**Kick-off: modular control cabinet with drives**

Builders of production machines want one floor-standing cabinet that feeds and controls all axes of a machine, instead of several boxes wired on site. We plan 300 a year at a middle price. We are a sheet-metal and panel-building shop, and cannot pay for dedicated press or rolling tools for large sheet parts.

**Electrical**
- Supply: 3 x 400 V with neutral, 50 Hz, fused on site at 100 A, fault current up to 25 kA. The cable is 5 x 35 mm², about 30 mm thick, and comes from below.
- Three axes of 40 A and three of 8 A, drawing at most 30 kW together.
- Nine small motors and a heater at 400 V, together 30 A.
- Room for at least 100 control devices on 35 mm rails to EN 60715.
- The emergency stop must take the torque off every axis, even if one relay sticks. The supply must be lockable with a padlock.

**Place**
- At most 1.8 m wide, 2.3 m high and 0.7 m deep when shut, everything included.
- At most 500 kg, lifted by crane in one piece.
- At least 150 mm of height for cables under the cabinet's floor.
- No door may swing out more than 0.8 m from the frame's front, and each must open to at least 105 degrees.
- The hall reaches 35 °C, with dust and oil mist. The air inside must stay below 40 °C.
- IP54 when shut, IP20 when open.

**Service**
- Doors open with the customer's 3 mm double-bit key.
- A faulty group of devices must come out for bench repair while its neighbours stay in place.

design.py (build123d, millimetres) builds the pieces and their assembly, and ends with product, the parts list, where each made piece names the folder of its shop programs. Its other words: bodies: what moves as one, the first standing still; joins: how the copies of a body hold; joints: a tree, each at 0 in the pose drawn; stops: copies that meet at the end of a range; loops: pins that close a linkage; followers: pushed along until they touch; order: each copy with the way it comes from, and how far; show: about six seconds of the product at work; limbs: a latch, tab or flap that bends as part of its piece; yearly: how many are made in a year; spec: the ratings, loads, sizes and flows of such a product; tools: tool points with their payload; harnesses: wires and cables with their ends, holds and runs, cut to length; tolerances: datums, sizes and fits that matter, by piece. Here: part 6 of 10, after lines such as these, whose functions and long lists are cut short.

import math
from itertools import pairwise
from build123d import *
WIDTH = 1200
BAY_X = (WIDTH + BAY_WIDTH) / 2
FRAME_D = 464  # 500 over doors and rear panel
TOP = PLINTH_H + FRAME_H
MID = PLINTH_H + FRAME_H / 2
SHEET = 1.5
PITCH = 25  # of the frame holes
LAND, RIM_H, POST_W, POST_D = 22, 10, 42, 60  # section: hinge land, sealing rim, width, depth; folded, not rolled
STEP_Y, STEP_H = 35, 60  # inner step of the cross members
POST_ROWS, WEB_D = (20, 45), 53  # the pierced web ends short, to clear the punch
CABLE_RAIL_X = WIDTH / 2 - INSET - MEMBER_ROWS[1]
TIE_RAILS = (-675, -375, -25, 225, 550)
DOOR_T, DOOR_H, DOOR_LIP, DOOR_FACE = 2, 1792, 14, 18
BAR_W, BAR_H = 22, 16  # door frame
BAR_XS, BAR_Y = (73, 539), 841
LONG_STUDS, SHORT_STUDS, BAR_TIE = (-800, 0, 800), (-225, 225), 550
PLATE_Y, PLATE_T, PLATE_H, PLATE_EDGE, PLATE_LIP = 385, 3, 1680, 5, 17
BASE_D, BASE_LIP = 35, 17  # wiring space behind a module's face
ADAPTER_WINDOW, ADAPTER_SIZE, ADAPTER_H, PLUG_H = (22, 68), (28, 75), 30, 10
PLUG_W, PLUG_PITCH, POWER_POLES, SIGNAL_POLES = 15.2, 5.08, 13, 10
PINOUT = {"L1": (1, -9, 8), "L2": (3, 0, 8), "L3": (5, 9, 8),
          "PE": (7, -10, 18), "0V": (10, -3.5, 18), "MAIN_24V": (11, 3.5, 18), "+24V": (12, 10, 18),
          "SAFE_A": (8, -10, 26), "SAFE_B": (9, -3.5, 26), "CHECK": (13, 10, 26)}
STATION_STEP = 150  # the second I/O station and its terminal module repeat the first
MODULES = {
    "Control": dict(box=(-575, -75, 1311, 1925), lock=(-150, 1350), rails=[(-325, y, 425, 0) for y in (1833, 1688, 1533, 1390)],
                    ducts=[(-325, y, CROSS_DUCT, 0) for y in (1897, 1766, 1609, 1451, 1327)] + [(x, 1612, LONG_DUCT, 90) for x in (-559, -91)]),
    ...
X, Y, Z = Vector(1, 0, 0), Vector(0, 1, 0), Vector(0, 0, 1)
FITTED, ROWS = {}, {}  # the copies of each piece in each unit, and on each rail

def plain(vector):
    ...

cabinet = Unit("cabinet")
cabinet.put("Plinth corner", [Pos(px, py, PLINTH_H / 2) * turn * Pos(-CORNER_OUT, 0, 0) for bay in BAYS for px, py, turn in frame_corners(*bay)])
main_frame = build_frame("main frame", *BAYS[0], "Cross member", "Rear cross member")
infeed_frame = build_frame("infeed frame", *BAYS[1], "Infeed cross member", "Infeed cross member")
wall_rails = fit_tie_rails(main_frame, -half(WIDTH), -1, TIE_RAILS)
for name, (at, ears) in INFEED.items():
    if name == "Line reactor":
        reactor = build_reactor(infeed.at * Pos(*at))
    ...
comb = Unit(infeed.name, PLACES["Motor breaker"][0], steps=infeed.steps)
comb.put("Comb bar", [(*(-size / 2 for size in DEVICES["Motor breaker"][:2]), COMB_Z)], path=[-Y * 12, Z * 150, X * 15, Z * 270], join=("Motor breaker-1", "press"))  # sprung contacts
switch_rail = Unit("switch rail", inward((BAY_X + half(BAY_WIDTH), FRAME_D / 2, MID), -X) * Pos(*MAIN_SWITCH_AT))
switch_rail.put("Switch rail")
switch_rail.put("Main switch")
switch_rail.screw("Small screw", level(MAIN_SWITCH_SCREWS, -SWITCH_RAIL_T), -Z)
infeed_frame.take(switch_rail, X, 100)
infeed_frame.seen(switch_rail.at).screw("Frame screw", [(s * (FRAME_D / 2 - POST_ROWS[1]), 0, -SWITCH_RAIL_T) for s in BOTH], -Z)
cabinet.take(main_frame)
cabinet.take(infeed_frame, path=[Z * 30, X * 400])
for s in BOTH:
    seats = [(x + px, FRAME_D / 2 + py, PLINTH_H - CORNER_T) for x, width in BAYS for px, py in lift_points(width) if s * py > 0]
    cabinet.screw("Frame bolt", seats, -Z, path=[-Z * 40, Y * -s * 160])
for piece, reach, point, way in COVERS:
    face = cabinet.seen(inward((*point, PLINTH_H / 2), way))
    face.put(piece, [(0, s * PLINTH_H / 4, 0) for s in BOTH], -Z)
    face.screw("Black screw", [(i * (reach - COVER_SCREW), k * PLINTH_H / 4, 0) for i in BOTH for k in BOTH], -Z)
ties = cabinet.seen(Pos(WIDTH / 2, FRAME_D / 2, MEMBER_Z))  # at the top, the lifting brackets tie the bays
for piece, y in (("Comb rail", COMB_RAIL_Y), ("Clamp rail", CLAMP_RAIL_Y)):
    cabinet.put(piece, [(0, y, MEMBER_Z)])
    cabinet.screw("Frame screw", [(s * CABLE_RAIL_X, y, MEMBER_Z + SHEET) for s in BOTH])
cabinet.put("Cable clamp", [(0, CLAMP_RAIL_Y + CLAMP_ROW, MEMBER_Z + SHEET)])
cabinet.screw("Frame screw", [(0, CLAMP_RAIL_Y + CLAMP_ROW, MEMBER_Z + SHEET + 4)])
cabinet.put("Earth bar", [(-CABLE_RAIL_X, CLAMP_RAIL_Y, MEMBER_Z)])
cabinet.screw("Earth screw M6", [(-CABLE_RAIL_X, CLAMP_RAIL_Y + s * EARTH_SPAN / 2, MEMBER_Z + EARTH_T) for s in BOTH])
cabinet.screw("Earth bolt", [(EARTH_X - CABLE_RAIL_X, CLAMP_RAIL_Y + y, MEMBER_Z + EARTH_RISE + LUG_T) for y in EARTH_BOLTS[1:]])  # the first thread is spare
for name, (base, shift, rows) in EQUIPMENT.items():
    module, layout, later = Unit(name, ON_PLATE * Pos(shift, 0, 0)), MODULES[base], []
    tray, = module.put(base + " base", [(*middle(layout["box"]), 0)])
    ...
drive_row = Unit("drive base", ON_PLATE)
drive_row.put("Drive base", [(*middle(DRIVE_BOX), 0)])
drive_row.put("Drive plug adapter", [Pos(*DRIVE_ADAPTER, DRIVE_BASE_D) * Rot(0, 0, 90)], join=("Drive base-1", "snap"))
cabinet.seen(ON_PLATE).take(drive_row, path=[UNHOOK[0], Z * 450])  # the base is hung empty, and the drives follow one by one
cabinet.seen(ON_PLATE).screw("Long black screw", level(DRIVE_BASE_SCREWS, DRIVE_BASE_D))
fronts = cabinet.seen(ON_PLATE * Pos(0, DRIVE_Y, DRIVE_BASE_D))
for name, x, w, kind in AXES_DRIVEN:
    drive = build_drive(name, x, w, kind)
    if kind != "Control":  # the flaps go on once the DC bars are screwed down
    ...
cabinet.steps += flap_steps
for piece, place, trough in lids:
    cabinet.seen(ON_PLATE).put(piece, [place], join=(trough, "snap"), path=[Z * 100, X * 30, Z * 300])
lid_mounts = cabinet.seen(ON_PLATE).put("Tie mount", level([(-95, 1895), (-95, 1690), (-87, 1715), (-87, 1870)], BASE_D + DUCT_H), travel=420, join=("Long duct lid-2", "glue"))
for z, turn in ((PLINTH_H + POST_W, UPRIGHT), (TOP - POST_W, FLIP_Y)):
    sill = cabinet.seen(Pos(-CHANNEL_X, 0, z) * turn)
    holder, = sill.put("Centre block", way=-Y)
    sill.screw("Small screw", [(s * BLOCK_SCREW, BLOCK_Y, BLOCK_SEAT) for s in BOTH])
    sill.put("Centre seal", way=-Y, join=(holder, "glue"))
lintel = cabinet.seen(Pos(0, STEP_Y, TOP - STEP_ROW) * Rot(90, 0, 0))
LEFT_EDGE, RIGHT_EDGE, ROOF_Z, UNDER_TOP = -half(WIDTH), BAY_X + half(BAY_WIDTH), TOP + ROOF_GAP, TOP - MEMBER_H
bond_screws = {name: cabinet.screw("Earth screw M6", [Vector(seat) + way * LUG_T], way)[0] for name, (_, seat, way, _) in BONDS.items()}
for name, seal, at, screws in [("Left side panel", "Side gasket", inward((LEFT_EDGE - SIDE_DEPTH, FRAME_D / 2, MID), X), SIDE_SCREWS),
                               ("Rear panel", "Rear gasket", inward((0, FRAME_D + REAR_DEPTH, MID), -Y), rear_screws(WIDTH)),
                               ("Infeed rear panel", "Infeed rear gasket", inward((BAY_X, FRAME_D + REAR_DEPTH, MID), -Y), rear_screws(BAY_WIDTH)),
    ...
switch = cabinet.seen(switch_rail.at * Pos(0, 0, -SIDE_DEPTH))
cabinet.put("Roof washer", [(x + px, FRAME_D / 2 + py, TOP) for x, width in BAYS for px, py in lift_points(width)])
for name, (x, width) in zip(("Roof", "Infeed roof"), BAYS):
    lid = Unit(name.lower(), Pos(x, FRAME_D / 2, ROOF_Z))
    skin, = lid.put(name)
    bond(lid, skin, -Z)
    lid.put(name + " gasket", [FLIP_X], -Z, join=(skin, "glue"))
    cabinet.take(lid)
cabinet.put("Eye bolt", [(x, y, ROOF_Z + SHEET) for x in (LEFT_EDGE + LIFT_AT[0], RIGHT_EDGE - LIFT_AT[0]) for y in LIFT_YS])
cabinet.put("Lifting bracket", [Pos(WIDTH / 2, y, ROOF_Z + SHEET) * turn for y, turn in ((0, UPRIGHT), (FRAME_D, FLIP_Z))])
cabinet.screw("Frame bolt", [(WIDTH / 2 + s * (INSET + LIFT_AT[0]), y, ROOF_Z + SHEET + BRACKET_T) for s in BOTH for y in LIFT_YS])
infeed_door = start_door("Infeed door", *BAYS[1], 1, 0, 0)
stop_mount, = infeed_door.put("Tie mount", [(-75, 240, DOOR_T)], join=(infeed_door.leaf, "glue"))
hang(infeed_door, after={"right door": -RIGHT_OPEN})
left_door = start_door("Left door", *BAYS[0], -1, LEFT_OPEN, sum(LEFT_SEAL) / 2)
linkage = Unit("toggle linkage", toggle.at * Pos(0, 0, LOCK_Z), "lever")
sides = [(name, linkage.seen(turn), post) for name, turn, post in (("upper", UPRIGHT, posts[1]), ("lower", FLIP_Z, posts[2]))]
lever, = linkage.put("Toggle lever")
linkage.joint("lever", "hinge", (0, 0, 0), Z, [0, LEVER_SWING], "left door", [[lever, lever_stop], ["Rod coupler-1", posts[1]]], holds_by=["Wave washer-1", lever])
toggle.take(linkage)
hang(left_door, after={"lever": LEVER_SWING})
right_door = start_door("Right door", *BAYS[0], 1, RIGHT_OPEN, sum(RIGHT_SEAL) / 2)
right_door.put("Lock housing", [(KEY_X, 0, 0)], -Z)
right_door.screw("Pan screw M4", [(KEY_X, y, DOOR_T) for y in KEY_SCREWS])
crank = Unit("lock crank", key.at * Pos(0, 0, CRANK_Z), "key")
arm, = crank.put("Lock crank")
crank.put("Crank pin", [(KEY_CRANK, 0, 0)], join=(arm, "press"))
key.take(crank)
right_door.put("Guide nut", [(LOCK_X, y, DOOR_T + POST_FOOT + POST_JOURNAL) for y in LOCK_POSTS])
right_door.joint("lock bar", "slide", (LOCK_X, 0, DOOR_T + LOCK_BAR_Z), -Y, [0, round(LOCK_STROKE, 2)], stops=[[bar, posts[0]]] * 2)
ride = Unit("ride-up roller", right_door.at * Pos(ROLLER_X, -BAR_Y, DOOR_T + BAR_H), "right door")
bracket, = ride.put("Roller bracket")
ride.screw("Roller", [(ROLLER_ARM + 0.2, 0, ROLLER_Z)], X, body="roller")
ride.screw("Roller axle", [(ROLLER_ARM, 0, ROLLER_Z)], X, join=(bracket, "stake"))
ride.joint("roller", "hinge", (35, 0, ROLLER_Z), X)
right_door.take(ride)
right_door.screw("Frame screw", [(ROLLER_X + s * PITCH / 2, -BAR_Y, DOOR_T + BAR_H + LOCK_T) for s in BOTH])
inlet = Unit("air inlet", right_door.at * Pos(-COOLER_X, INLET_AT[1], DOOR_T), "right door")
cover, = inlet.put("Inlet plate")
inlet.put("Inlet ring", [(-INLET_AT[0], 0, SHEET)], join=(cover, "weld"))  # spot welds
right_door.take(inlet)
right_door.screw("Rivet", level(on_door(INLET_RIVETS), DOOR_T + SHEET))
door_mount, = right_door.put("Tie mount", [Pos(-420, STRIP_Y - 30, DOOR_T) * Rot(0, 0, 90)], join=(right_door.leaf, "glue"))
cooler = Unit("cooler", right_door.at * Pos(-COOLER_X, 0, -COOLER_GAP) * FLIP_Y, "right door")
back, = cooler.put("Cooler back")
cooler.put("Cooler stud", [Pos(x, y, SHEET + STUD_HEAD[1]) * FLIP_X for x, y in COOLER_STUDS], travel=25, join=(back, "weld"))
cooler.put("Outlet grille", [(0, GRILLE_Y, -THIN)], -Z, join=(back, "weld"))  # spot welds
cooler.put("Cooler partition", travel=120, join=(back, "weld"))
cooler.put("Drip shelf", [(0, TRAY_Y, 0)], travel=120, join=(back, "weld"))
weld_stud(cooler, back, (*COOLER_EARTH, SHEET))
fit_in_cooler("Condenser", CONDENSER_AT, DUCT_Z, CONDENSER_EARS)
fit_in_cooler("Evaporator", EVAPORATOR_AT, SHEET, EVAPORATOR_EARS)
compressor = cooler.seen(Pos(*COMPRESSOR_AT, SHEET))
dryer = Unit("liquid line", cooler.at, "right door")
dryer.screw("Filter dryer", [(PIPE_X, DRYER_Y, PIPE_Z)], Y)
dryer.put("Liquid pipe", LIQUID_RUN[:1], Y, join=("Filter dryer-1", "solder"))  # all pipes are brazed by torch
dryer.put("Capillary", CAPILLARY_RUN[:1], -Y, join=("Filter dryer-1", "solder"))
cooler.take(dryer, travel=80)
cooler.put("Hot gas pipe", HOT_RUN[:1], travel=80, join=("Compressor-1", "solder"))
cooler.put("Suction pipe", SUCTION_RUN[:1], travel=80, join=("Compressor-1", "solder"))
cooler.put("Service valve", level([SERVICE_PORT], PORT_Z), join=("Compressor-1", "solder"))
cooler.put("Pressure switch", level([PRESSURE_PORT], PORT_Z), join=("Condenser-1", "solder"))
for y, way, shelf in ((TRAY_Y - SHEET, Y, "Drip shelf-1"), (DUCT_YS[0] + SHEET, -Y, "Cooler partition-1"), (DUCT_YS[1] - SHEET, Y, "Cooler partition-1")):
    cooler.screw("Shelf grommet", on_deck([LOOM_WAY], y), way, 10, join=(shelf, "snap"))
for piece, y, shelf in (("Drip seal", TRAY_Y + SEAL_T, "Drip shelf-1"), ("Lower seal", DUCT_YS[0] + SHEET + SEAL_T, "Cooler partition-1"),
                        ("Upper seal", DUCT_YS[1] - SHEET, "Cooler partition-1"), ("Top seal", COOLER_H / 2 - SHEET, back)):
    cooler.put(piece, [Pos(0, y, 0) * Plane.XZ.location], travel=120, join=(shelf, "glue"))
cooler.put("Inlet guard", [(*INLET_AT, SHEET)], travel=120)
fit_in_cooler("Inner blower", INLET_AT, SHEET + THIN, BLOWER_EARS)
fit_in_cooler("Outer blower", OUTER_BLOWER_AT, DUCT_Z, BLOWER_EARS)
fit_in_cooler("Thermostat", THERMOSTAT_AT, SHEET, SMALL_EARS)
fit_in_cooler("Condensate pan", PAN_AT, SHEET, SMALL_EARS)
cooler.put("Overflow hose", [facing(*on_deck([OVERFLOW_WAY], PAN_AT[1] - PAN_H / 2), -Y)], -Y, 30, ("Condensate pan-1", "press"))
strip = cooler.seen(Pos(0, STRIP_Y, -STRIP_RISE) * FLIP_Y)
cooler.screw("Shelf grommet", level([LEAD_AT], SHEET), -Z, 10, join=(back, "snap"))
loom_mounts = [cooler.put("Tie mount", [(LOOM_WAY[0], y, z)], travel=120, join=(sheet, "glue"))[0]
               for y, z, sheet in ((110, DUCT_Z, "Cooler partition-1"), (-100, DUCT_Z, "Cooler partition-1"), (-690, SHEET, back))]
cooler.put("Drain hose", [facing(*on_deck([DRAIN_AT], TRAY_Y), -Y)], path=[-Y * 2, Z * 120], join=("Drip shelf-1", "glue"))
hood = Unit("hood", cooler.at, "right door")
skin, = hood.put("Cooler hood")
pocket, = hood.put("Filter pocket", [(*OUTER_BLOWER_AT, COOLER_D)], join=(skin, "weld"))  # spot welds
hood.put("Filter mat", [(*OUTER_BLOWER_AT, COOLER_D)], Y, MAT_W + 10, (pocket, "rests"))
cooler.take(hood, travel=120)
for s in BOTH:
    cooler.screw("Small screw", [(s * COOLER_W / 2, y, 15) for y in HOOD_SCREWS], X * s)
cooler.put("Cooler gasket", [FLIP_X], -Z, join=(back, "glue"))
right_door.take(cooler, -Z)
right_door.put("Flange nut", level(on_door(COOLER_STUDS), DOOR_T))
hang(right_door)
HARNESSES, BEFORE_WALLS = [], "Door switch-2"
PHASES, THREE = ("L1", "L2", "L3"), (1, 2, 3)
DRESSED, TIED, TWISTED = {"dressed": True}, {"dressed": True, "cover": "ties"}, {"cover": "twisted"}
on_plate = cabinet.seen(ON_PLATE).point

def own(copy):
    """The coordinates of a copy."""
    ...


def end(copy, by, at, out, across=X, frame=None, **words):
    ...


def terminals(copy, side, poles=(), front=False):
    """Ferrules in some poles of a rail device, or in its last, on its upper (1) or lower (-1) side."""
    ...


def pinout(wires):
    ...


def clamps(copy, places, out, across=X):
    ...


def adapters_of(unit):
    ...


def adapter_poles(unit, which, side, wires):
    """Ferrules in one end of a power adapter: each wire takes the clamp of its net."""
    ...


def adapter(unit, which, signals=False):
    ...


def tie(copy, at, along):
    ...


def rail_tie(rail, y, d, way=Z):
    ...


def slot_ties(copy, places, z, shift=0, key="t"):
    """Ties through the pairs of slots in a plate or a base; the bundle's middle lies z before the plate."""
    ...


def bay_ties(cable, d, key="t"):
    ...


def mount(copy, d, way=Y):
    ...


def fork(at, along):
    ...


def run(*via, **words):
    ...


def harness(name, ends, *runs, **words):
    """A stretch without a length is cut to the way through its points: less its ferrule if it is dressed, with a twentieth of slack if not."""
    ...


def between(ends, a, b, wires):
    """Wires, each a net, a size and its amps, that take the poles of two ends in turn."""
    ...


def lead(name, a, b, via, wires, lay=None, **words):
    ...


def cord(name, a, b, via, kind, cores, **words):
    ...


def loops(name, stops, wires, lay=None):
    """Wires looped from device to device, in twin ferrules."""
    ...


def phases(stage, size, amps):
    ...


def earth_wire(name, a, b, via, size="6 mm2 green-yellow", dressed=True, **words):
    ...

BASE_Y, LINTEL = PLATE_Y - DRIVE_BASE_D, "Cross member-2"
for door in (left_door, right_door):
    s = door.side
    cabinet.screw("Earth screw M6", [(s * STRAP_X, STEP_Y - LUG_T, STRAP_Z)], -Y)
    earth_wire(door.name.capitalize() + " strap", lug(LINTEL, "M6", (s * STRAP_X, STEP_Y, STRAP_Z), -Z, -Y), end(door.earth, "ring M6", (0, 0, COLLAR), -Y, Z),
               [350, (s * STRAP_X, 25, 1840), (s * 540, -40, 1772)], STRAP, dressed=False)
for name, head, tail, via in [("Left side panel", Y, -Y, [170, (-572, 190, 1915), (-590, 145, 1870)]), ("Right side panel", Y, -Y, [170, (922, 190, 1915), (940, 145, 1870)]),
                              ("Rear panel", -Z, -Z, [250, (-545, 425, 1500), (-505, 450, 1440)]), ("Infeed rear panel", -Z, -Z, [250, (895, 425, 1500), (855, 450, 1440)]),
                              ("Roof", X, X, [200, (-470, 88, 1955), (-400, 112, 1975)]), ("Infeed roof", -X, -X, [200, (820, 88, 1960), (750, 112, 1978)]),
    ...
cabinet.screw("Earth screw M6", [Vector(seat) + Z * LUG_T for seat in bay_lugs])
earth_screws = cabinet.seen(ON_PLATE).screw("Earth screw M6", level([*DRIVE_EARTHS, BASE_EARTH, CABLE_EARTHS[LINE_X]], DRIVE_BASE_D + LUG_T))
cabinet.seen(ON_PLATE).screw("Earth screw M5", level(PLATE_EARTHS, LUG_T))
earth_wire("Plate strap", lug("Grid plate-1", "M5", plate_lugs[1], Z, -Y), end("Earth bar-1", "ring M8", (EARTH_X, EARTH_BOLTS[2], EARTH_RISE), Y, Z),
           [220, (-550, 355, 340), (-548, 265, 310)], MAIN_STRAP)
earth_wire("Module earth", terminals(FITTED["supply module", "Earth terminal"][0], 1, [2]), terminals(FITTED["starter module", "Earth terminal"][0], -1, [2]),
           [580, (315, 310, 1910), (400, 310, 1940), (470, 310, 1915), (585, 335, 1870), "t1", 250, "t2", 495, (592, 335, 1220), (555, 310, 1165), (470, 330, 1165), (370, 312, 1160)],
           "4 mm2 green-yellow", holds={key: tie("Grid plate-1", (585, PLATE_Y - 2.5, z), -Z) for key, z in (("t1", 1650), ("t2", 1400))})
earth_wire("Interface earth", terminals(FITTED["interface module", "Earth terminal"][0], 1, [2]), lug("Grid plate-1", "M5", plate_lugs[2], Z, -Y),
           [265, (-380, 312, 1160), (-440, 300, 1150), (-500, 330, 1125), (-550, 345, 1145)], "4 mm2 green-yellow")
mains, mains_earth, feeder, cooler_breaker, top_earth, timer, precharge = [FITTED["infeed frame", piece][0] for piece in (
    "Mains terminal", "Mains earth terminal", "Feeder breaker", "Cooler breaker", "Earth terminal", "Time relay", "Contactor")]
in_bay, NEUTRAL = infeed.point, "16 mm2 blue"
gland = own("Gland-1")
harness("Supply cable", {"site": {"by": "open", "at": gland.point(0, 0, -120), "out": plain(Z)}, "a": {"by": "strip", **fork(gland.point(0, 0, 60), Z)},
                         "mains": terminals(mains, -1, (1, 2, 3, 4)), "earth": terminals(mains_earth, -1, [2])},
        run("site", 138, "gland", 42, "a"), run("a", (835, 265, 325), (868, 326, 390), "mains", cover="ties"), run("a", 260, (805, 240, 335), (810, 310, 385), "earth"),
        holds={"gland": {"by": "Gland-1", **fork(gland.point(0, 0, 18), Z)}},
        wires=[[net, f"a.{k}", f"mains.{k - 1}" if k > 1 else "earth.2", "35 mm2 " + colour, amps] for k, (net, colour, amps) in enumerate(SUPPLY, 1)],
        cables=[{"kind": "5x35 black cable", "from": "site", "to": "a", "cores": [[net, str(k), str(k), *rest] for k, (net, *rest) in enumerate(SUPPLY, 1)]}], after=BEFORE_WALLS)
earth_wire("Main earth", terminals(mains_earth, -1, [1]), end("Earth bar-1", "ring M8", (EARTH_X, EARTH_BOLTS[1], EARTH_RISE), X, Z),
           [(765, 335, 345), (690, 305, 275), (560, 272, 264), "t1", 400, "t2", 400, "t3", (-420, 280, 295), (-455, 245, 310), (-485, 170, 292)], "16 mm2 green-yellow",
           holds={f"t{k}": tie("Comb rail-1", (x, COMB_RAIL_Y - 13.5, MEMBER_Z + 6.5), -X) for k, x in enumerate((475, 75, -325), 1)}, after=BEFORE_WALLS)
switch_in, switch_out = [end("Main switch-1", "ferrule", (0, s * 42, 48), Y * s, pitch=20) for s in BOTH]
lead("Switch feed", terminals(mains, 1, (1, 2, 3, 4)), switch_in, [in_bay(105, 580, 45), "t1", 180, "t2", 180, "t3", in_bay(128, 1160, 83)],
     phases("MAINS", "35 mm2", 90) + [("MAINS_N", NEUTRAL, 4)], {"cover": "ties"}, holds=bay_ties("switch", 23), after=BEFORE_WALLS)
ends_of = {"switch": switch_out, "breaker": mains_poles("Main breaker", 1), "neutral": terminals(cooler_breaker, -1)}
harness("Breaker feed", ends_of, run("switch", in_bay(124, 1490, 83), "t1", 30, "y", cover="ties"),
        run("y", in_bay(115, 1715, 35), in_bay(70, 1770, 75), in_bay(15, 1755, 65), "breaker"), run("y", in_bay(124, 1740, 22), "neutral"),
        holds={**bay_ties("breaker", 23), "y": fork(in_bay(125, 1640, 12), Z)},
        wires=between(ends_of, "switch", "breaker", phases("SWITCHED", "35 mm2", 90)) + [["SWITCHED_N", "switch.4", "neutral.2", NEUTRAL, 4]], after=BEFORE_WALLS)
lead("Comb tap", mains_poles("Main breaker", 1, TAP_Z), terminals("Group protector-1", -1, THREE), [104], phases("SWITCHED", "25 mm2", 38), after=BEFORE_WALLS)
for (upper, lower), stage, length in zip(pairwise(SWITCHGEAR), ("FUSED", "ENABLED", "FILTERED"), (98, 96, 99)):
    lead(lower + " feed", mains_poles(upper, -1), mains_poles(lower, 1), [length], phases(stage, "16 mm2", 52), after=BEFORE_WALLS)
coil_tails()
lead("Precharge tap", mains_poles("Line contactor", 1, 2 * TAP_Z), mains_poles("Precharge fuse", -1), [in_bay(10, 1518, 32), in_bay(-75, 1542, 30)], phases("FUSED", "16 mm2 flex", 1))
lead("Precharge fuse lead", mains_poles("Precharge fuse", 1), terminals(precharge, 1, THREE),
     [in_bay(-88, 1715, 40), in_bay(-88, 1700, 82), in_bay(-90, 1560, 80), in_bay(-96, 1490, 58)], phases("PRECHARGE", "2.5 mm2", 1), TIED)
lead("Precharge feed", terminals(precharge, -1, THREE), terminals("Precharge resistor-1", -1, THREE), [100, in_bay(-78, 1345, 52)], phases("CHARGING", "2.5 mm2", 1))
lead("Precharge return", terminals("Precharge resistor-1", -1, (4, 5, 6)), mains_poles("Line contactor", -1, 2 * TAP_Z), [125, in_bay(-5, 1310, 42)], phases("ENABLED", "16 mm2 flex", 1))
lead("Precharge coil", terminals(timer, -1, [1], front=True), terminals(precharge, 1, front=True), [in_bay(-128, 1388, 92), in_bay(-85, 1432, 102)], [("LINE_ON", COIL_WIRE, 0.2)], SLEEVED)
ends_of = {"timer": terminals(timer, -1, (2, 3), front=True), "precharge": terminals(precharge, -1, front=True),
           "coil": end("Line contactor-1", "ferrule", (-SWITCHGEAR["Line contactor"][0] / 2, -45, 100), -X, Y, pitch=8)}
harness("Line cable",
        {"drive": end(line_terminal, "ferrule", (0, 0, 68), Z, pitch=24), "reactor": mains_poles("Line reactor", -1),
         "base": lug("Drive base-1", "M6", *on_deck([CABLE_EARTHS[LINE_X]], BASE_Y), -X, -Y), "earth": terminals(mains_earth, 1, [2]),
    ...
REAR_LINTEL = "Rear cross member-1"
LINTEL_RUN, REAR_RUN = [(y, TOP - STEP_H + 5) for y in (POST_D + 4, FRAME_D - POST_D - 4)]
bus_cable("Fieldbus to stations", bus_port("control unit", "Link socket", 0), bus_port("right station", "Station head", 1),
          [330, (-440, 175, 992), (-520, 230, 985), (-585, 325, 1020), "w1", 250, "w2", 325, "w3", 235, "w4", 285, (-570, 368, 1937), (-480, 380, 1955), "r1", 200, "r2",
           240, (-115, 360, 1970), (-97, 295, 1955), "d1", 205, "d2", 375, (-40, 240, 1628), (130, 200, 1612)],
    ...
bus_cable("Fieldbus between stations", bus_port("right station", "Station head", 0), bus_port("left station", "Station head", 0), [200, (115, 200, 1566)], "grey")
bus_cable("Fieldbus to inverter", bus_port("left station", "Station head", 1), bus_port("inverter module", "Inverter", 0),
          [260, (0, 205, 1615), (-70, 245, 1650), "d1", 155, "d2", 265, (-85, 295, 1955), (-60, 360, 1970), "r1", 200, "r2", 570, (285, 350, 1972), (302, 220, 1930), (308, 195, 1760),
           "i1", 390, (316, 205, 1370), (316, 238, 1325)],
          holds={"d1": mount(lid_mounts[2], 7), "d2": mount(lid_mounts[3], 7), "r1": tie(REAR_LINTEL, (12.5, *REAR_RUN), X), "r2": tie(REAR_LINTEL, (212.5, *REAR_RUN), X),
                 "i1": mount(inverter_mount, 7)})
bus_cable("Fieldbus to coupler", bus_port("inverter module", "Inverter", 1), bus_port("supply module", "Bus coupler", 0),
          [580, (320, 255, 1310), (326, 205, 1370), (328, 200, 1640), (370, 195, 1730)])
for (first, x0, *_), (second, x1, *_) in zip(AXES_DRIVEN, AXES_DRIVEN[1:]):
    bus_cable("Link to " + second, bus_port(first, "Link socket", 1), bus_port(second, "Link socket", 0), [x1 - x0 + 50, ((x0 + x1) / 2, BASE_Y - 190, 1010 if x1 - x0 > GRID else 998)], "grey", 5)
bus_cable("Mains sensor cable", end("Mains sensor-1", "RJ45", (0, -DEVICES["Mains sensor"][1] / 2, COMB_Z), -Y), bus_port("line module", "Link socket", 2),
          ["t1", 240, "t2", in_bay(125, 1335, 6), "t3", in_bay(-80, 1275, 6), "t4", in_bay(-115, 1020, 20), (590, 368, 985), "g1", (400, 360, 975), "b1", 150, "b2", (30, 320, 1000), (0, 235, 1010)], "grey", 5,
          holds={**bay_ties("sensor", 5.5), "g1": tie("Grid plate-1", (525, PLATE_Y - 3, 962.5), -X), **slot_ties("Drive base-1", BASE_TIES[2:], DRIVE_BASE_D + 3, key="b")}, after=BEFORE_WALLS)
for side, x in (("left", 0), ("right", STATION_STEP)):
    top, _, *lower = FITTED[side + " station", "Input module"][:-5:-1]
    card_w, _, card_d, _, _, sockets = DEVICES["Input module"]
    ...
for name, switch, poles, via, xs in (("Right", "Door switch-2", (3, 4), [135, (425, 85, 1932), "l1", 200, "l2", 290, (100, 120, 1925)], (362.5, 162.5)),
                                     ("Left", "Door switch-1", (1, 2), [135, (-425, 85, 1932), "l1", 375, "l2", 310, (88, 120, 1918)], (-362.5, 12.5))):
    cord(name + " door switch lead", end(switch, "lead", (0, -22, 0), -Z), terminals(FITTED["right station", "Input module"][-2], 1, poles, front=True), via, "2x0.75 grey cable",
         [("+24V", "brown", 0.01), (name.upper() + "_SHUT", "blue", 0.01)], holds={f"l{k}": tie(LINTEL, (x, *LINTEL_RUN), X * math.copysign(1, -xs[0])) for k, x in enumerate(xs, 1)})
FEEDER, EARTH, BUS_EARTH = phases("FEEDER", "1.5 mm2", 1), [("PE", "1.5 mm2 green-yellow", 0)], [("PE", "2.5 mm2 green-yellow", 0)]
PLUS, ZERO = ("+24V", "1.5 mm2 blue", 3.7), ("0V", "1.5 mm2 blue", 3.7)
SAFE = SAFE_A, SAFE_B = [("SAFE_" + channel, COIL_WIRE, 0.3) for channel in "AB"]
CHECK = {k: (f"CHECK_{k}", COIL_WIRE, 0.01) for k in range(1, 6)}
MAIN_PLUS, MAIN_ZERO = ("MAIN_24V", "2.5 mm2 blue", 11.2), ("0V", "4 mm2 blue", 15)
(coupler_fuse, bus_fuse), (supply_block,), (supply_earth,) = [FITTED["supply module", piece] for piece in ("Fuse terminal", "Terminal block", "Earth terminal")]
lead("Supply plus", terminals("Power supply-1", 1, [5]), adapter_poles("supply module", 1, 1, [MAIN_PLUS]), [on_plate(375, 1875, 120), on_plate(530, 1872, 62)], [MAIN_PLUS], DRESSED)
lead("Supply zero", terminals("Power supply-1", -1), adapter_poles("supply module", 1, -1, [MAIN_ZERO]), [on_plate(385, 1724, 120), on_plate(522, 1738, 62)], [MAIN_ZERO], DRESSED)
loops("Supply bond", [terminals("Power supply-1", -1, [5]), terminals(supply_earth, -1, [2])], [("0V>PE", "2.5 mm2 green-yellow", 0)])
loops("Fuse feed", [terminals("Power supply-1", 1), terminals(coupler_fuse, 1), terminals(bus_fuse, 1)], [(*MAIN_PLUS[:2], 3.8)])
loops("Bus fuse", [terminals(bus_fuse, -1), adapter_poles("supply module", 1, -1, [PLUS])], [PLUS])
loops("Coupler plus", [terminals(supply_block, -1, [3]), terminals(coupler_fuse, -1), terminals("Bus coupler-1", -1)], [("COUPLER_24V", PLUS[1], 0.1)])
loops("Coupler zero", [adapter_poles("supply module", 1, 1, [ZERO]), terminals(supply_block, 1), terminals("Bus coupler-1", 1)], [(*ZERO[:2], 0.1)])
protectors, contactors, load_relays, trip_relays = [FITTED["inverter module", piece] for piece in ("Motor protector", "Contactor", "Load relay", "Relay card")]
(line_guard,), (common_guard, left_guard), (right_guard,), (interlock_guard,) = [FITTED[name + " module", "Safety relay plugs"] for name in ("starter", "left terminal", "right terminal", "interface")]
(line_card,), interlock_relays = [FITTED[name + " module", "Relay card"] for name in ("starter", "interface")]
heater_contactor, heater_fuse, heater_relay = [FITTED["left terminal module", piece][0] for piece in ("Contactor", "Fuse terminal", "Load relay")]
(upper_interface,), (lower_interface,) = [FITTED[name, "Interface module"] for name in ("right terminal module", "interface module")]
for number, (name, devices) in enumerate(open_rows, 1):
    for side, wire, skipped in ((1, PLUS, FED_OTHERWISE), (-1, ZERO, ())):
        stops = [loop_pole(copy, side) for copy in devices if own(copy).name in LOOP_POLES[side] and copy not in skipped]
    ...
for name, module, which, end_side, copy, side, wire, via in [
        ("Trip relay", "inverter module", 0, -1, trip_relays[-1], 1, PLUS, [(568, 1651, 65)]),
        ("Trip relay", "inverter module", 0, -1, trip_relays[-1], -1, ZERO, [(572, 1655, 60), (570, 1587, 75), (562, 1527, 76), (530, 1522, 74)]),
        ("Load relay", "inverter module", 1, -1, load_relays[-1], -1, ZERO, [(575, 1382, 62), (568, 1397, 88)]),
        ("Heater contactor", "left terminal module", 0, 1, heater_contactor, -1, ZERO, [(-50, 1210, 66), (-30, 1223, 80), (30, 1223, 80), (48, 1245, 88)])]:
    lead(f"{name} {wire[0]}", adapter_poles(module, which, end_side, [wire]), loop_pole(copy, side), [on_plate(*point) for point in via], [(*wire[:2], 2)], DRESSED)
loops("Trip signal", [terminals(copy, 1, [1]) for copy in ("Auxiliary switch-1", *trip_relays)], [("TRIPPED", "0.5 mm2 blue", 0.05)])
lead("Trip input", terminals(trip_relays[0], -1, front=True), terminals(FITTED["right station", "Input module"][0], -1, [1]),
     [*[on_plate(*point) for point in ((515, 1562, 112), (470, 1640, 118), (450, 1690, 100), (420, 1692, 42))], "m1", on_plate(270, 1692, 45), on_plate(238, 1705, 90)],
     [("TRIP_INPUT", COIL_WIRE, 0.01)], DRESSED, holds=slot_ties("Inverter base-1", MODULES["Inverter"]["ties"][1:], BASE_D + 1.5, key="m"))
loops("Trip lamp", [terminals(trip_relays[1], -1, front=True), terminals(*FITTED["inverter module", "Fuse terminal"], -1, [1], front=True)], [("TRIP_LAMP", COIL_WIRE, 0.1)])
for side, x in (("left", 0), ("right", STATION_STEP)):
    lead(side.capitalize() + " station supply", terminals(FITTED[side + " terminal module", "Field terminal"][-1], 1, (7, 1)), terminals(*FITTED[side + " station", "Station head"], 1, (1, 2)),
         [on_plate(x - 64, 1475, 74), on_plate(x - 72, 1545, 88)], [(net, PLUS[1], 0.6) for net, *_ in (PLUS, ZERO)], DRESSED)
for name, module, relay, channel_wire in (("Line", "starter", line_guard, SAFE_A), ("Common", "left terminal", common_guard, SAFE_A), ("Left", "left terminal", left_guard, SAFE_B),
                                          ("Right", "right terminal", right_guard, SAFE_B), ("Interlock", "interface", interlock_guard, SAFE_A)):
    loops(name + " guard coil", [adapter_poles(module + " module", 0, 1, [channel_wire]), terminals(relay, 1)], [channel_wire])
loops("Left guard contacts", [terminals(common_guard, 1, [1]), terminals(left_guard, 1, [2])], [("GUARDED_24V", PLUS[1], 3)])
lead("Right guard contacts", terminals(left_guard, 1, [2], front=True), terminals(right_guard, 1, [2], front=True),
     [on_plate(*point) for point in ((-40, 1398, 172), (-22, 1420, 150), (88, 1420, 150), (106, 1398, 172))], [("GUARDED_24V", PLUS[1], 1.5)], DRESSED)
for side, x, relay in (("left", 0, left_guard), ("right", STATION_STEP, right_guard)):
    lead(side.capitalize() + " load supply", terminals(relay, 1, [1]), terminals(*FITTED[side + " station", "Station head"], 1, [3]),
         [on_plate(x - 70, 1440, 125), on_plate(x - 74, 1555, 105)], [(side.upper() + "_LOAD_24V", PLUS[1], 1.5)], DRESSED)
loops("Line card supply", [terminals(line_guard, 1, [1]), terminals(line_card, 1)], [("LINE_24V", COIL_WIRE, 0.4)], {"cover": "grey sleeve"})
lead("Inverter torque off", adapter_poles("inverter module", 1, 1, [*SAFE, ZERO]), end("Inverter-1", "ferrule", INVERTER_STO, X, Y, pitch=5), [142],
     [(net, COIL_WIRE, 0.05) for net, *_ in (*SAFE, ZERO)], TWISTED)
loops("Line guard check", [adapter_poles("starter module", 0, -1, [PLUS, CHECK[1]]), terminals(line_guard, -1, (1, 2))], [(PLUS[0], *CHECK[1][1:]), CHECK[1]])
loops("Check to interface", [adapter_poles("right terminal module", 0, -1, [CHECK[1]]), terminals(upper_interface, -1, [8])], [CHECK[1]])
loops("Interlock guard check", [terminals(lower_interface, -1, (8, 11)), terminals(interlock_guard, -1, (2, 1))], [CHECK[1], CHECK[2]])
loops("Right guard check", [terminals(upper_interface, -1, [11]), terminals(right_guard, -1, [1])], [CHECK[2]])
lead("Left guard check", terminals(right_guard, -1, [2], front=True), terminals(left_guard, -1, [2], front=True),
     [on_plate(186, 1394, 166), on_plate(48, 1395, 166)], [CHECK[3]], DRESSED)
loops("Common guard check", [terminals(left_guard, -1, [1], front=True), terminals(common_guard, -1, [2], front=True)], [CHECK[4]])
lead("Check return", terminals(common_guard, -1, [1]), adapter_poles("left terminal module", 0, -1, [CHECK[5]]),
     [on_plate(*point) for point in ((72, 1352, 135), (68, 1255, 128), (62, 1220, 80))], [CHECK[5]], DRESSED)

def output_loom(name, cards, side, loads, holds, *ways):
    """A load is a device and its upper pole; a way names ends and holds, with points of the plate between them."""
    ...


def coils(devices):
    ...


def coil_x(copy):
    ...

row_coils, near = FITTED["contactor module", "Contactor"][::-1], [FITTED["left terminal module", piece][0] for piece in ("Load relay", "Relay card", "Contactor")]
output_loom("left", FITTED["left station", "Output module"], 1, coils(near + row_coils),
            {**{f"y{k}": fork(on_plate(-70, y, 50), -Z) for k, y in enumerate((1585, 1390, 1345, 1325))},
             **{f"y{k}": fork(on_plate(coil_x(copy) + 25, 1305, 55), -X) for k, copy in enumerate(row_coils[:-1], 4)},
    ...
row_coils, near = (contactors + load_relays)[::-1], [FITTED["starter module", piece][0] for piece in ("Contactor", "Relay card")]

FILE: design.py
output_loom("right", FITTED["right station", "Output module"][:2], -1, coils(near + row_coils) + [(timer, 3)],
            {"y0": fork(on_plate(234, 1580, 55), -Z), "y1": fork(on_plate(400, 1340, 44), X), "y2": fork(on_plate(560, 1345, 44), X),
             **{f"y{k}": fork(on_plate(coil_x(copy) + 25, 1526, 44), -X) for k, copy in enumerate(row_coils[:-1], 3)},
             **slot_ties("Inverter base-1", MODULES["Inverter"]["ties"][:1], BASE_D + 3.7)},
            ("q1", (236, 1620, 82), "y0"), ("q2", (238, 1650, 76), "y0"), ("y0", "t1", (242, 1352, 42), "y1", "y2", (586, 1365, 44), (586, 1505, 44), "y3", "y4", "y5", "y6"),
            ("y1", (452, 1312, 88), "k1"), ("y1", (460, 1322, 68), "k2"), *[(f"y{min(k, 6)}", (coil_x(copy), 1524, 82), f"k{k}") for k, copy in enumerate(row_coils, 3)],
            ("y2", (606, 1365, 50), (628, 1470, 48), (650, 1488, 42), "k8"))
lead("Right starter output", terminals(FITTED["right station", "Output module"][0], 1, [1]), terminals("Motor starter-1", 1),
     [on_plate(74, 1595, 70), on_plate(80, 1500, 42), on_plate(80, 1392, 60), on_plate(82, 1378, 88)], [("RIGHT_OUT9", "0.5 mm2 blue", 0.04)], DRESSED)
for side, x in (("left", 0), ("right", STATION_STEP)):  # the left station's inputs 6 to 10 take the winding thermostats of the five small motors that it switches
    for tier, copy in enumerate(FITTED[side + " terminal module", "Field terminal"]):
        poles = terminals(copy, -1, range(2, 7))
        pins = {5 * tier + k: (5 * (k - 3), -ADAPTER_SIZE[1] / 2, 10 + 12 * tier) for k in range(1, 6)}
        lead(f"{side.capitalize()} field inputs {tier + 1}", clamps(*FITTED[side + " terminal module", "Signal adapter"], pins, -Y), poles,
             [on_plate(x + 68, 1485, 46 + 12 * tier), on_plate(x + 72, poles["at"][2] + 5, 60 + 8 * tier)], [(f"{side.upper()}_IN{k}", "0.5 mm2 blue", 0.01) for k in pins], DRESSED)

# ---- interface module: the yellow interlock circuit is fed from the neighbouring machine; a system cable joins the two signal interfaces
(interlock_breaker,), interlock_blocks = [FITTED["interface module", piece] for piece in ("Circuit breaker", "Terminal block")]
YELLOW = "1 mm2 yellow"
loops("Interlock feed", [terminals(interlock_blocks[0], -1, [2]), terminals(interlock_breaker, -1, [1])], [("INTERLOCK_IN", YELLOW, 1)])
lead("Interlock wire", terminals(interlock_breaker, 1, [1]), terminals(interlock_relays[1], 1, front=True),
     [on_plate(-385, 1160, 70), "m1", on_plate(-90, 1150, 60), on_plate(-15, 1112, 90), on_plate(-50, 1100, 110)], [("INTERLOCK_FUSED", YELLOW, 1)], DRESSED,
     holds=slot_ties("Interface base-1", MODULES["Interface"]["ties"][:1], BASE_D + 1.5, key="m"))
loops("Interlock contacts", [terminals(copy, -1) for copy in interlock_relays], [("INTERLOCK_MID", YELLOW, 1)])

lead("Interlock guard", terminals(interlock_relays[0], 1), terminals(interlock_guard, 1, [2]), [on_plate(-125, 1145, 80), on_plate(-200, 1155, 125)], [("INTERLOCK_READY", YELLOW, 1)], DRESSED)
lead("Interlock return", terminals(interlock_guard, 1, [1]), terminals(interlock_blocks[0], 1, [3]), [on_plate(-255, 1155, 125), on_plate(-340, 1145, 78)], [("INTERLOCK_OUT", YELLOW, 1)], DRESSED)
READY = [(f"READY_{k}", "0.5 mm2 blue", 0.02) for k in (1, 2)]
for k, (copy, wire) in enumerate(zip(interlock_relays, READY), 1):
    pair = terminals(lower_interface, -1, [8 + k], front=True), terminals(copy, 1, [1], front=True)
    lead(f"Interlock relay {k}", *pair, [72 + 30 * k, *[on_plate(pole["at"][0], pole["at"][2], 100 + 6 * k) for pole in pair]], [wire], DRESSED)
lead("Ready outputs", terminals(FITTED["right station", "Output module"][2], -1, (1, 2)), terminals(upper_interface, -1, (9, 10)),
     [on_plate(228, 1670, 100), on_plate(226, 1500, 80), on_plate(222, 1338, 64)], READY, DRESSED)
cord("Interface cable", terminals(upper_interface, 1, range(8, 12), front=True), terminals(lower_interface, 1, range(8, 12)),
     [on_plate(150, 1318, 135), on_plate(218, 1300, 140), on_plate(226, 1230, 110), on_plate(225, 1160, 55), "m1", on_plate(-110, 1162, 45), on_plate(-148, 1158, 60)], "4x0.5 grey cable",
     [(net, colour, amps) for (net, _, amps), colour in zip((CHECK[1], *READY, CHECK[2]), ("white", "brown", "black", "grey"))], holds=slot_ties("Interface base-1", MODULES["Interface"]["ties"][1:2], BASE_D + 3, key="m"))
earth_wire("Control earth", terminals(*FITTED["control module", "Earth terminal"], -1, [1], front=True), terminals(*FITTED["interface module", "Earth terminal"], 1, [1], front=True),
           [(-545, 262, 1790), (-585, 290, 1720), "w1", 325, "w2", (-580, 280, 1200), (-500, 262, 1135), (-400, 258, 1115)], "4 mm2 green-yellow",
           holds={"w1": rail_tie(wall_rails[4], 295, 4.5, -Z), "w2": rail_tie(wall_rails[3], 295, 4.5, -Z)})

# ---- three motor feeders, each behind a breaker of its own: A for the inverter module, B for the starter and the right terminal module, C for the rest.
# The breaker of C is a motor protector, set to the 9 A that its contactors bear; the heater has three 6.3 A fuses as well.
def motors(feeder_name, amps):
    return phases("FEEDER_" + feeder_name, "2.5 mm2", amps)


SOURCE = BUS_EARTH + [MAIN_ZERO, MAIN_PLUS, PLUS]
TRUNK, SPUR = SOURCE + SAFE, BUS_EARTH + [ZERO, PLUS, SAFE_A]
FEEDS = {"A": ("inverter module", 0, -1, 12), "B": ("starter module", 1, 1, 12), "C": ("interface module", 1, 1, 9)}
ends_of = {"earth": terminals(top_earth, -1, THREE), "earth in": terminals(top_earth, 1, [1]), "mains earth": terminals(mains_earth, 1, [1]),
           **{"breaker " + key: terminals(copy, 1, THREE) for key, copy in zip(FEEDS, ("Motor breaker-1", "Motor breaker-2", "Group protector-1"))},
           **{key: adapter_poles(*where, motors(key, amps) + BUS_EARTH) for key, (*where, amps) in FEEDS.items()}}
harness("Motor feeders", ends_of, run("breaker C", in_bay(-12, 1925, 38), "y1", **DRESSED), run("breaker B", in_bay(-58, 1920, 38), "y1", **DRESSED), run("y1", "y2", **TIED),
        run("breaker A", in_bay(-110, 1920, 38), "y2", **DRESSED), run("y2", in_bay(-170, 1918, 28), "y3", **TIED), run("earth in", in_bay(-148, 1922, 42), in_bay(-176, 1916, 44), "y3", **DRESSED),
        run("y3", in_bay(-172, 1820, 15), "t1", 30, "y4", **TIED), run("earth", in_bay(-140, 1775, 30), "y4", **DRESSED),
        run("y4", on_plate(605, 1685, 40), "A", **DRESSED), run("y4", 200, "t2", 170, "y5", **TIED), run("y5", on_plate(590, 1315, 40), on_plate(550, 1300, 48), "B", **DRESSED),
        run("y5", 130, "t3", 30, "y6", **TIED), run("y6", on_plate(595, 1148, 8), "g1", 100, "g2", on_plate(335, 1160, 44), on_plate(300, 1155, 48), "C", cover="braid", dressed=True),
        run("y6", in_bay(-150, 1020, 5), "e1", 260, "e2", in_bay(-100, 560, 8), in_bay(20, 555, 30), "mains earth", **DRESSED),
        holds={**bay_ties("motors", 16), **bay_ties("earth", 4.5, "e"), **{f"g{k}": tie("Grid plate-1", (x, PLATE_Y - 5.5, 1137.5), -X) for k, x in enumerate((525, 425), 1)},
               "y1": fork(in_bay(-85, 1932, 30), -X), "y2": fork(in_bay(-135, 1932, 30), -X), "y3": fork(in_bay(-178, 1870, 25), -Z),
               **{f"y{k}": fork(in_bay(-150, y, 8), -Z) for k, y in enumerate((1740, 1370, 1210), 4)}},
        wires=[wire for key, (*_, amps) in FEEDS.items() for wire in between(ends_of, "breaker " + key, key, motors(key, amps))]
        + [["PE", f"earth.{k}", f"{key}.{PINOUT['PE'][0]}", BUS_EARTH[0][1]] for k, key in enumerate(FEEDS, 1)] + [["PE", "mains earth.1", "earth in.1", "4 mm2 green-yellow"]],
        after=BEFORE_WALLS)

# ---- behind the modules' faces, from adapter to adapter
for name, wires in (("supply module", BUS_EARTH), ("inverter module", SOURCE), ("starter module", motors("B", 12) + TRUNK),
                    ("contactor module", motors("C", 4) + SPUR), ("interface module", motors("C", 9) + BUS_EARTH)):
    pair = adapters_of(name)
    a, b = [Vector(own(copy).point(0, 0, 14 - BASE_D)) for copy in pair]
    first, last = plain(a + (b - a).normalized() * 40), plain(b + (a - b).normalized() * 40)
    holds = slot_ties("Interface base-1", MODULES["Interface"]["ties"][2:], BASE_D - SHEET - 5.5) if name == "interface module" else {}
    pins = {pin: (0, (pin - (POWER_POLES + 1) / 2) * PLUG_PITCH, -SHEET) for pin, *_ in pinout(wires)}
    lead(name.capitalize() + " bus", *[clamps(copy, pins, -Z, Y) for copy in pair],
         [first, "t1", 260, "t2", last] if holds else [round((b - a).length) + 18, first, last], wires, TIED if len(wires) > 1 else DRESSED, holds=holds, after=pair[1])
lead("Terminal module bus", adapter_poles("right terminal module", 0, 1, TRUNK), adapter_poles("left terminal module", 0, -1, TRUNK), [66], TRUNK)

# ---- three phases to the power supply, the inverter and the motor starters
(starter,), (starter_contactor,) = FITTED["starter module", "Motor protector"], FITTED["starter module", "Contactor"]
for name, module, side, device, wires, via in [
        ("Power supply feed", "supply module", -1, "Power supply-1", FEEDER, [(258, 1738, 55), (300, 1720, 115)]),
        ("Protector feed", "inverter module", 1, protectors[1], motors("A", 12), [(430, 1668, 70)]),
        ("Starter feed", "starter module", 1, starter, motors("B", 6), [(305, 1300, 50), (372, 1318, 82)]),
        ("Terminal module feed", "right terminal module", 1, *FITTED["right terminal module", "Motor protector"], motors("B", 6), [(84, 1218, 44), (74, 1244, 76)]),
        ("Heater feed", "left terminal module", 1, heater_contactor, motors("C", 4), [(-66, 1206, 52), (-64, 1240, 84)])]:
    lead(name, adapter_poles(module, 0, side, wires), terminals(device, side, THREE), [on_plate(*point) for point in via], wires, DRESSED)
lead("Inverter feed", terminals(contactors[0], -1, THREE), end("Inverter-1", "ferrule", (-5, -137, 120), -Y, pitch=10),
     [on_plate(350, 1385, 105), on_plate(316, 1352, 146), on_plate(282, 1354, 155)], phases("INVERTER", "1.5 mm2", 4), DRESSED)
loops("Protector loop", [terminals(copy, 1, THREE) for copy in protectors], motors("A", 6))
loops("Contactor loop", [adapter_poles("contactor module", 0, 1, motors("C", 5)), *[terminals(copy, 1, THREE) for copy in FITTED["contactor module", "Contactor"]]], motors("C", 5))
loops("Starter loop", [terminals(copy, -1, THREE) for copy in (starter, starter_contactor)], phases("M3", "1.5 mm2", 6))
loops("Load relay loop", [terminals(copy, 1, THREE) for copy in (contactors[1], *load_relays)], phases("M2", "1.5 mm2", 6))
loops("Heater loop", [terminals(copy, -1, THREE) for copy in (heater_contactor, heater_fuse)], phases("HEATER", "1.5 mm2", 4))
lead("Heater fuse lead", terminals(heater_fuse, 1, THREE, front=True), terminals(heater_relay, 1, THREE, front=True), [on_plate(-30, 1286, 125), on_plate(-30, 1325, 138)],
     phases("HEATER_FUSED", "1.5 mm2", 4), DRESSED)
lead("Motor feeder 4", terminals(*FITTED["right terminal module", "Motor protector"], -1, THREE), terminals("Motor starter-1", 1, THREE),
     [on_plate(*point) for point in ((215, 1262, 98), (208, 1291, 108), (98, 1296, 108), (86, 1348, 102))], phases("M4", "1.5 mm2", 6), DRESSED)
for name in ("supply module", "inverter module"):
    loops(name.capitalize() + " earth", [adapter_poles(name, 0, 1, BUS_EARTH), terminals(*FITTED[name, "Earth terminal"], 1, [1])], BUS_EARTH)
loops("Power supply earth", [terminals(supply_earth, -1), terminals("Power supply-1", -1, [4])], EARTH)
lead("Inverter earth", terminals(*FITTED["inverter module", "Earth terminal"], -1, [1]), end("Inverter-1", "ferrule", (15, -137, 120), -Y),
     [on_plate(*point) for point in ((445, 1518, 60), (345, 1515, 60), (334, 1490, 90), (334, 1385, 125), (312, 1348, 152))], EARTH, DRESSED)
for k, (protector, contactor) in enumerate(zip(protectors, contactors), 1):
    lead(f"Motor feeder {k}", terminals(protector, -1, THREE), terminals(contactor, 1, THREE), [43], phases(f"M{k}", "1.5 mm2", 6))

# ---- module links, from plug to plug
for name, a, b, wires, via in [("Supply link", ("supply module", 1), ("inverter module", 0), SOURCE, [203, (565, 265, 1745)]),
                               ("Starter link", ("inverter module", 1), ("starter module", 1), TRUNK, [205, (565, 260, 1310)]),
                               ("Right terminal link", ("starter module", 0), ("right terminal module", 0), motors("B", 6) + TRUNK + [CHECK[1]], [195, (225, 255, 1195)]),
                               ("Left terminal link", ("left terminal module", 0), ("contactor module", 1), motors("C", 4) + TRUNK + [CHECK[5]], [165, (-62, 258, 1205)]),
                               ("Interface link", ("contactor module", 0), ("interface module", 0), motors("C", 9) + SPUR, [235, (-545, 262, 1195), (-505, 262, 1115)])]:
    harness(name, {"a": adapter(*a), "b": adapter(*b)}, run("a", *via, "b", cover="braid", dressed=True),
            wires=[[net, f"a.{pin}", f"b.{pin}", size, amps] for (pin, *_), (net, size, amps) in zip(pinout(wires), wires)])

# ---- to and from the infeed bay: the start of the precharge, and the cooler's lead over the right door's hinge
cord("Contactor lead", terminals(line_card, -1, [5, 1]), terminals(timer, -1, [1, 2]), [212, "g1", 570, (500, 375, 830), (548, 370, 786), (602, 375, 825), "t1", 220, "t2"],
     "2x0.75 grey cable", [("LINE_ON", "brown", 0.4), ("0V", "blue", 0.4)], holds={"g1": tie("Grid plate-1", (487.5, PLATE_Y - 3, 1000), -Z), **bay_ties("coil", 6)}, after=BEFORE_WALLS)
CORES = [("L", "brown", 4), ("N", "blue", 4), ("PE", "green-yellow", 0)]
harness("Cooler lead",
        {"breaker": terminals(cooler_breaker, 1, [1, 2]), "earth": terminals(top_earth, 1, [3], front=True), "a": {"by": "strip", **fork(in_bay(100, 1935, 150), -Y)},
         "plug": end("Cooler terminal-1", "pluggable 5.08 3", (0, -30, 16), -X, Y, drawn="Cooler mains plug-1")},
        run("breaker", in_bay(103, 1930, 60), "a", cover="sleeve"), run("earth", in_bay(-120, 1895, 90), in_bay(70, 1930, 110), "a", **DRESSED),
        run("a", (BAY_X + 90, 110, 1938), "t1", 255, (640, 80, 1930), (570, 75, 1930), "t2"),
        run("t2", 410, (485, 20, 1900), (540, -45, 1780), "d1", 195, "d2", 130, "plug"),
        holds={"t1": tie("Infeed cross member-2", (BAY_X + 12.5, *LINTEL_RUN), -X), "t2": tie(LINTEL, (537.5, POST_D + 4, TOP - STEP_H - 4), -X),
               "d1": tie("Long door bar-4", right_door.point(-BAR_XS[1], BAR_TIE, DOOR_T + BAR_H + 3.8), -Z), "d2": mount(door_mount, 7.5, -Y)},
        wires=[[net, pin, f"a.{k}", "1.5 mm2 " + colour, amps] for k, (pin, (net, colour, amps)) in enumerate(zip(("breaker.1", "breaker.2", "earth.3"), CORES), 1)],
        cables=[{"kind": "3x1.5 grey cable", "from": "a", "to": "plug", "cores": [[net, str(k), str(k), colour, amps] for k, (net, colour, amps) in enumerate(CORES, 1)]}])

# ---- beside it, the second contact of the right door's switch stops the cooler, and the cooler's alarm contact reports to the right station
COOLER_SIGNALS = ("DOOR_IN", "DOOR_OUT", "+24V", "COOLER_OK")
UNDER_LINTEL = (POST_D + 4, TOP - STEP_H - 4)
harness("Cooler signal lead",
        {"plug": end("Cooler terminal-1", "pluggable 5.08 4", (-90, 17, 8), -X, Y, drawn="Cooler alarm plug-1"), "a": {"by": "strip", **fork((379.5, *UNDER_LINTEL), X)},
         "switch": end("Door switch-2", "lead", (-8, -30, 0), -Z), "input": terminals(FITTED["right station", "Input module"][-1], -1, (1, 2), front=True)},
        run("a", 33, "t1", 415, (462, 62, 1890), (515, 15, 1770), "d1", right_door.point(-505, 482, 20), "plug"),
        run("a", (352, 75, 1918), (400, 90, 1905), "switch", cover="grey sleeve"), run("a", "t2", (215, 130, 1920), "input", cover="grey sleeve"),
        holds={"t1": tie(LINTEL, (412.5, *UNDER_LINTEL), X), "t2": tie(LINTEL, (287.5, *UNDER_LINTEL), -X),
               "d1": tie("Long door bar-4", right_door.point(7.5 - BAR_XS[1], BAR_TIE, DOOR_T + BAR_H + 3), -Z)},
        wires=[[net, pin, f"a.{k}", "0.5 mm2 blue", 0.01] for k, (net, pin) in enumerate(zip(COOLER_SIGNALS, ("switch.1", "switch.2", "input.1", "input.2")), 1)],
        cables=[{"kind": "4x0.5 grey cable", "from": "a", "to": "plug", "cores": [[net, str(k), str(k), "blue", 0.01] for k, net in enumerate(COOLER_SIGNALS, 1)]}])

# ---- the feeder to the supply module, and the stop button's two channels to the safety controller
ends_of = {"breaker": terminals(feeder, 1, THREE), "sensor": terminals("Mains sensor-1", 1, THREE), "earth": terminals(top_earth, 1, [2]),
           "a": {"by": "strip", **fork(in_bay(-150, 1930, 65), -X)}, "plug": adapter("supply module", 0)}
harness("Feeder cable", ends_of, run("breaker", in_bay(40, 1930, 55), in_bay(-40, 1932, 65), "a", **TIED), run("earth", in_bay(-122, 1915, 55), "a"),
        run("breaker", in_bay(75, 1932, 22), in_bay(118, 1932, 22), "sensor"),
        run("a", (560, 352, 1936), "p1", 150, "p2", (275, 330, 1935), (258, 262, 1885), (258, 262, 1822), "plug"),
        holds={f"p{k}": tie("Grid plate-1", (x, PLATE_Y - 4.2, 1934.5), -X) for k, x in enumerate((475, 325), 1)},
        wires=between(ends_of, "breaker", "a", FEEDER) + between(ends_of, "breaker", "sensor", phases("FEEDER", "1.5 mm2", 0.01)) + [["PE", "earth.2", "a.4", EARTH[0][1]]],
        cables=[{"kind": "4x1.5 black cable", "from": "a", "to": "plug",
                 "cores": [[net, str(k), str(pin), size.split()[-1], amps] for k, ((pin, *_), (net, size, amps)) in enumerate(zip(pinout(FEEDER + EARTH), FEEDER + EARTH), 1)]}])
cord("Stop button lead", end("Stop button body-1", "screw", (0, -9, 35), -Y, pitch=4), terminals("Safety controller plugs-1", 1, (1, 2, 3, 4), front=True),
     [106, "d1", 420, (855, 10, 1210), (895, 85, 1170), "t1", (892, 72, 1500), "t2", (880, 100, 1820), (700, 150, 1925), "t3", (625, 335, 1925), (520, 375, 1962), "r1", 350, "r2", 350, "r3",
      (-470, 392, 1968), (-555, 345, 1930), (-590, 330, 1820), "w1", (-585, 285, 1590), (-555, 195, 1580)],
     "4x0.75 grey cable", [(net, "black", 0.01) for net in ("TEST_A", "STOP_A", "TEST_B", "STOP_B")],
     holds={"d1": mount(stop_mount, 6.5, -Y), "t1": tie("Switch rail-1", switch_rail.point(4.5 * PITCH, 0, 3.5), Z),
            "t2": tie("Front upright-4", (RIGHT_EDGE - POST_W - 3.5, POST_ROWS[1], MID + TIE_RAILS[4]), Z), "w1": rail_tie(wall_rails[4], 320, 6.5, -Z),
            "t3": tie("Depth member-7", (WIDTH - CABLE_RAIL_X, FRAME_D / 2 + PITCH, UNDER_TOP - 4), Y),
            **{f"r{k}": tie(REAR_LINTEL, (x, REAR_RUN[0] + 9, REAR_RUN[1]), -X) for k, x in enumerate((425, 75, -275), 1)}})

# ---- control module: one loom in the ducts, with a branch through a slot to each device
control = {piece: FITTED["control module", piece] for piece in ("Terminal block", "Fuse module", "Relay module plugs", "Safety relay plugs", "Safety expansion plugs", "Contactor", "Cross duct")}
plus, zero, *field, drive_block = control["Terminal block"]
fuses, relays, controller = control["Fuse module"], control["Relay module plugs"], "Safety controller plugs-1"
DUCT_PLACES, WIRE_Z = MODULES["Control"]["ducts"], BASE_D + 22
CONTROL_FEED = [MAIN_ZERO, MAIN_PLUS, *SAFE, CHECK[5]]
feed_zero, feed_plus, *feed_safe, feed_check = [f"feed.{pin}" for pin, *_ in pinout(CONTROL_FEED)]
channel_relays = first_guard, second_guard = control["Safety relay plugs"]
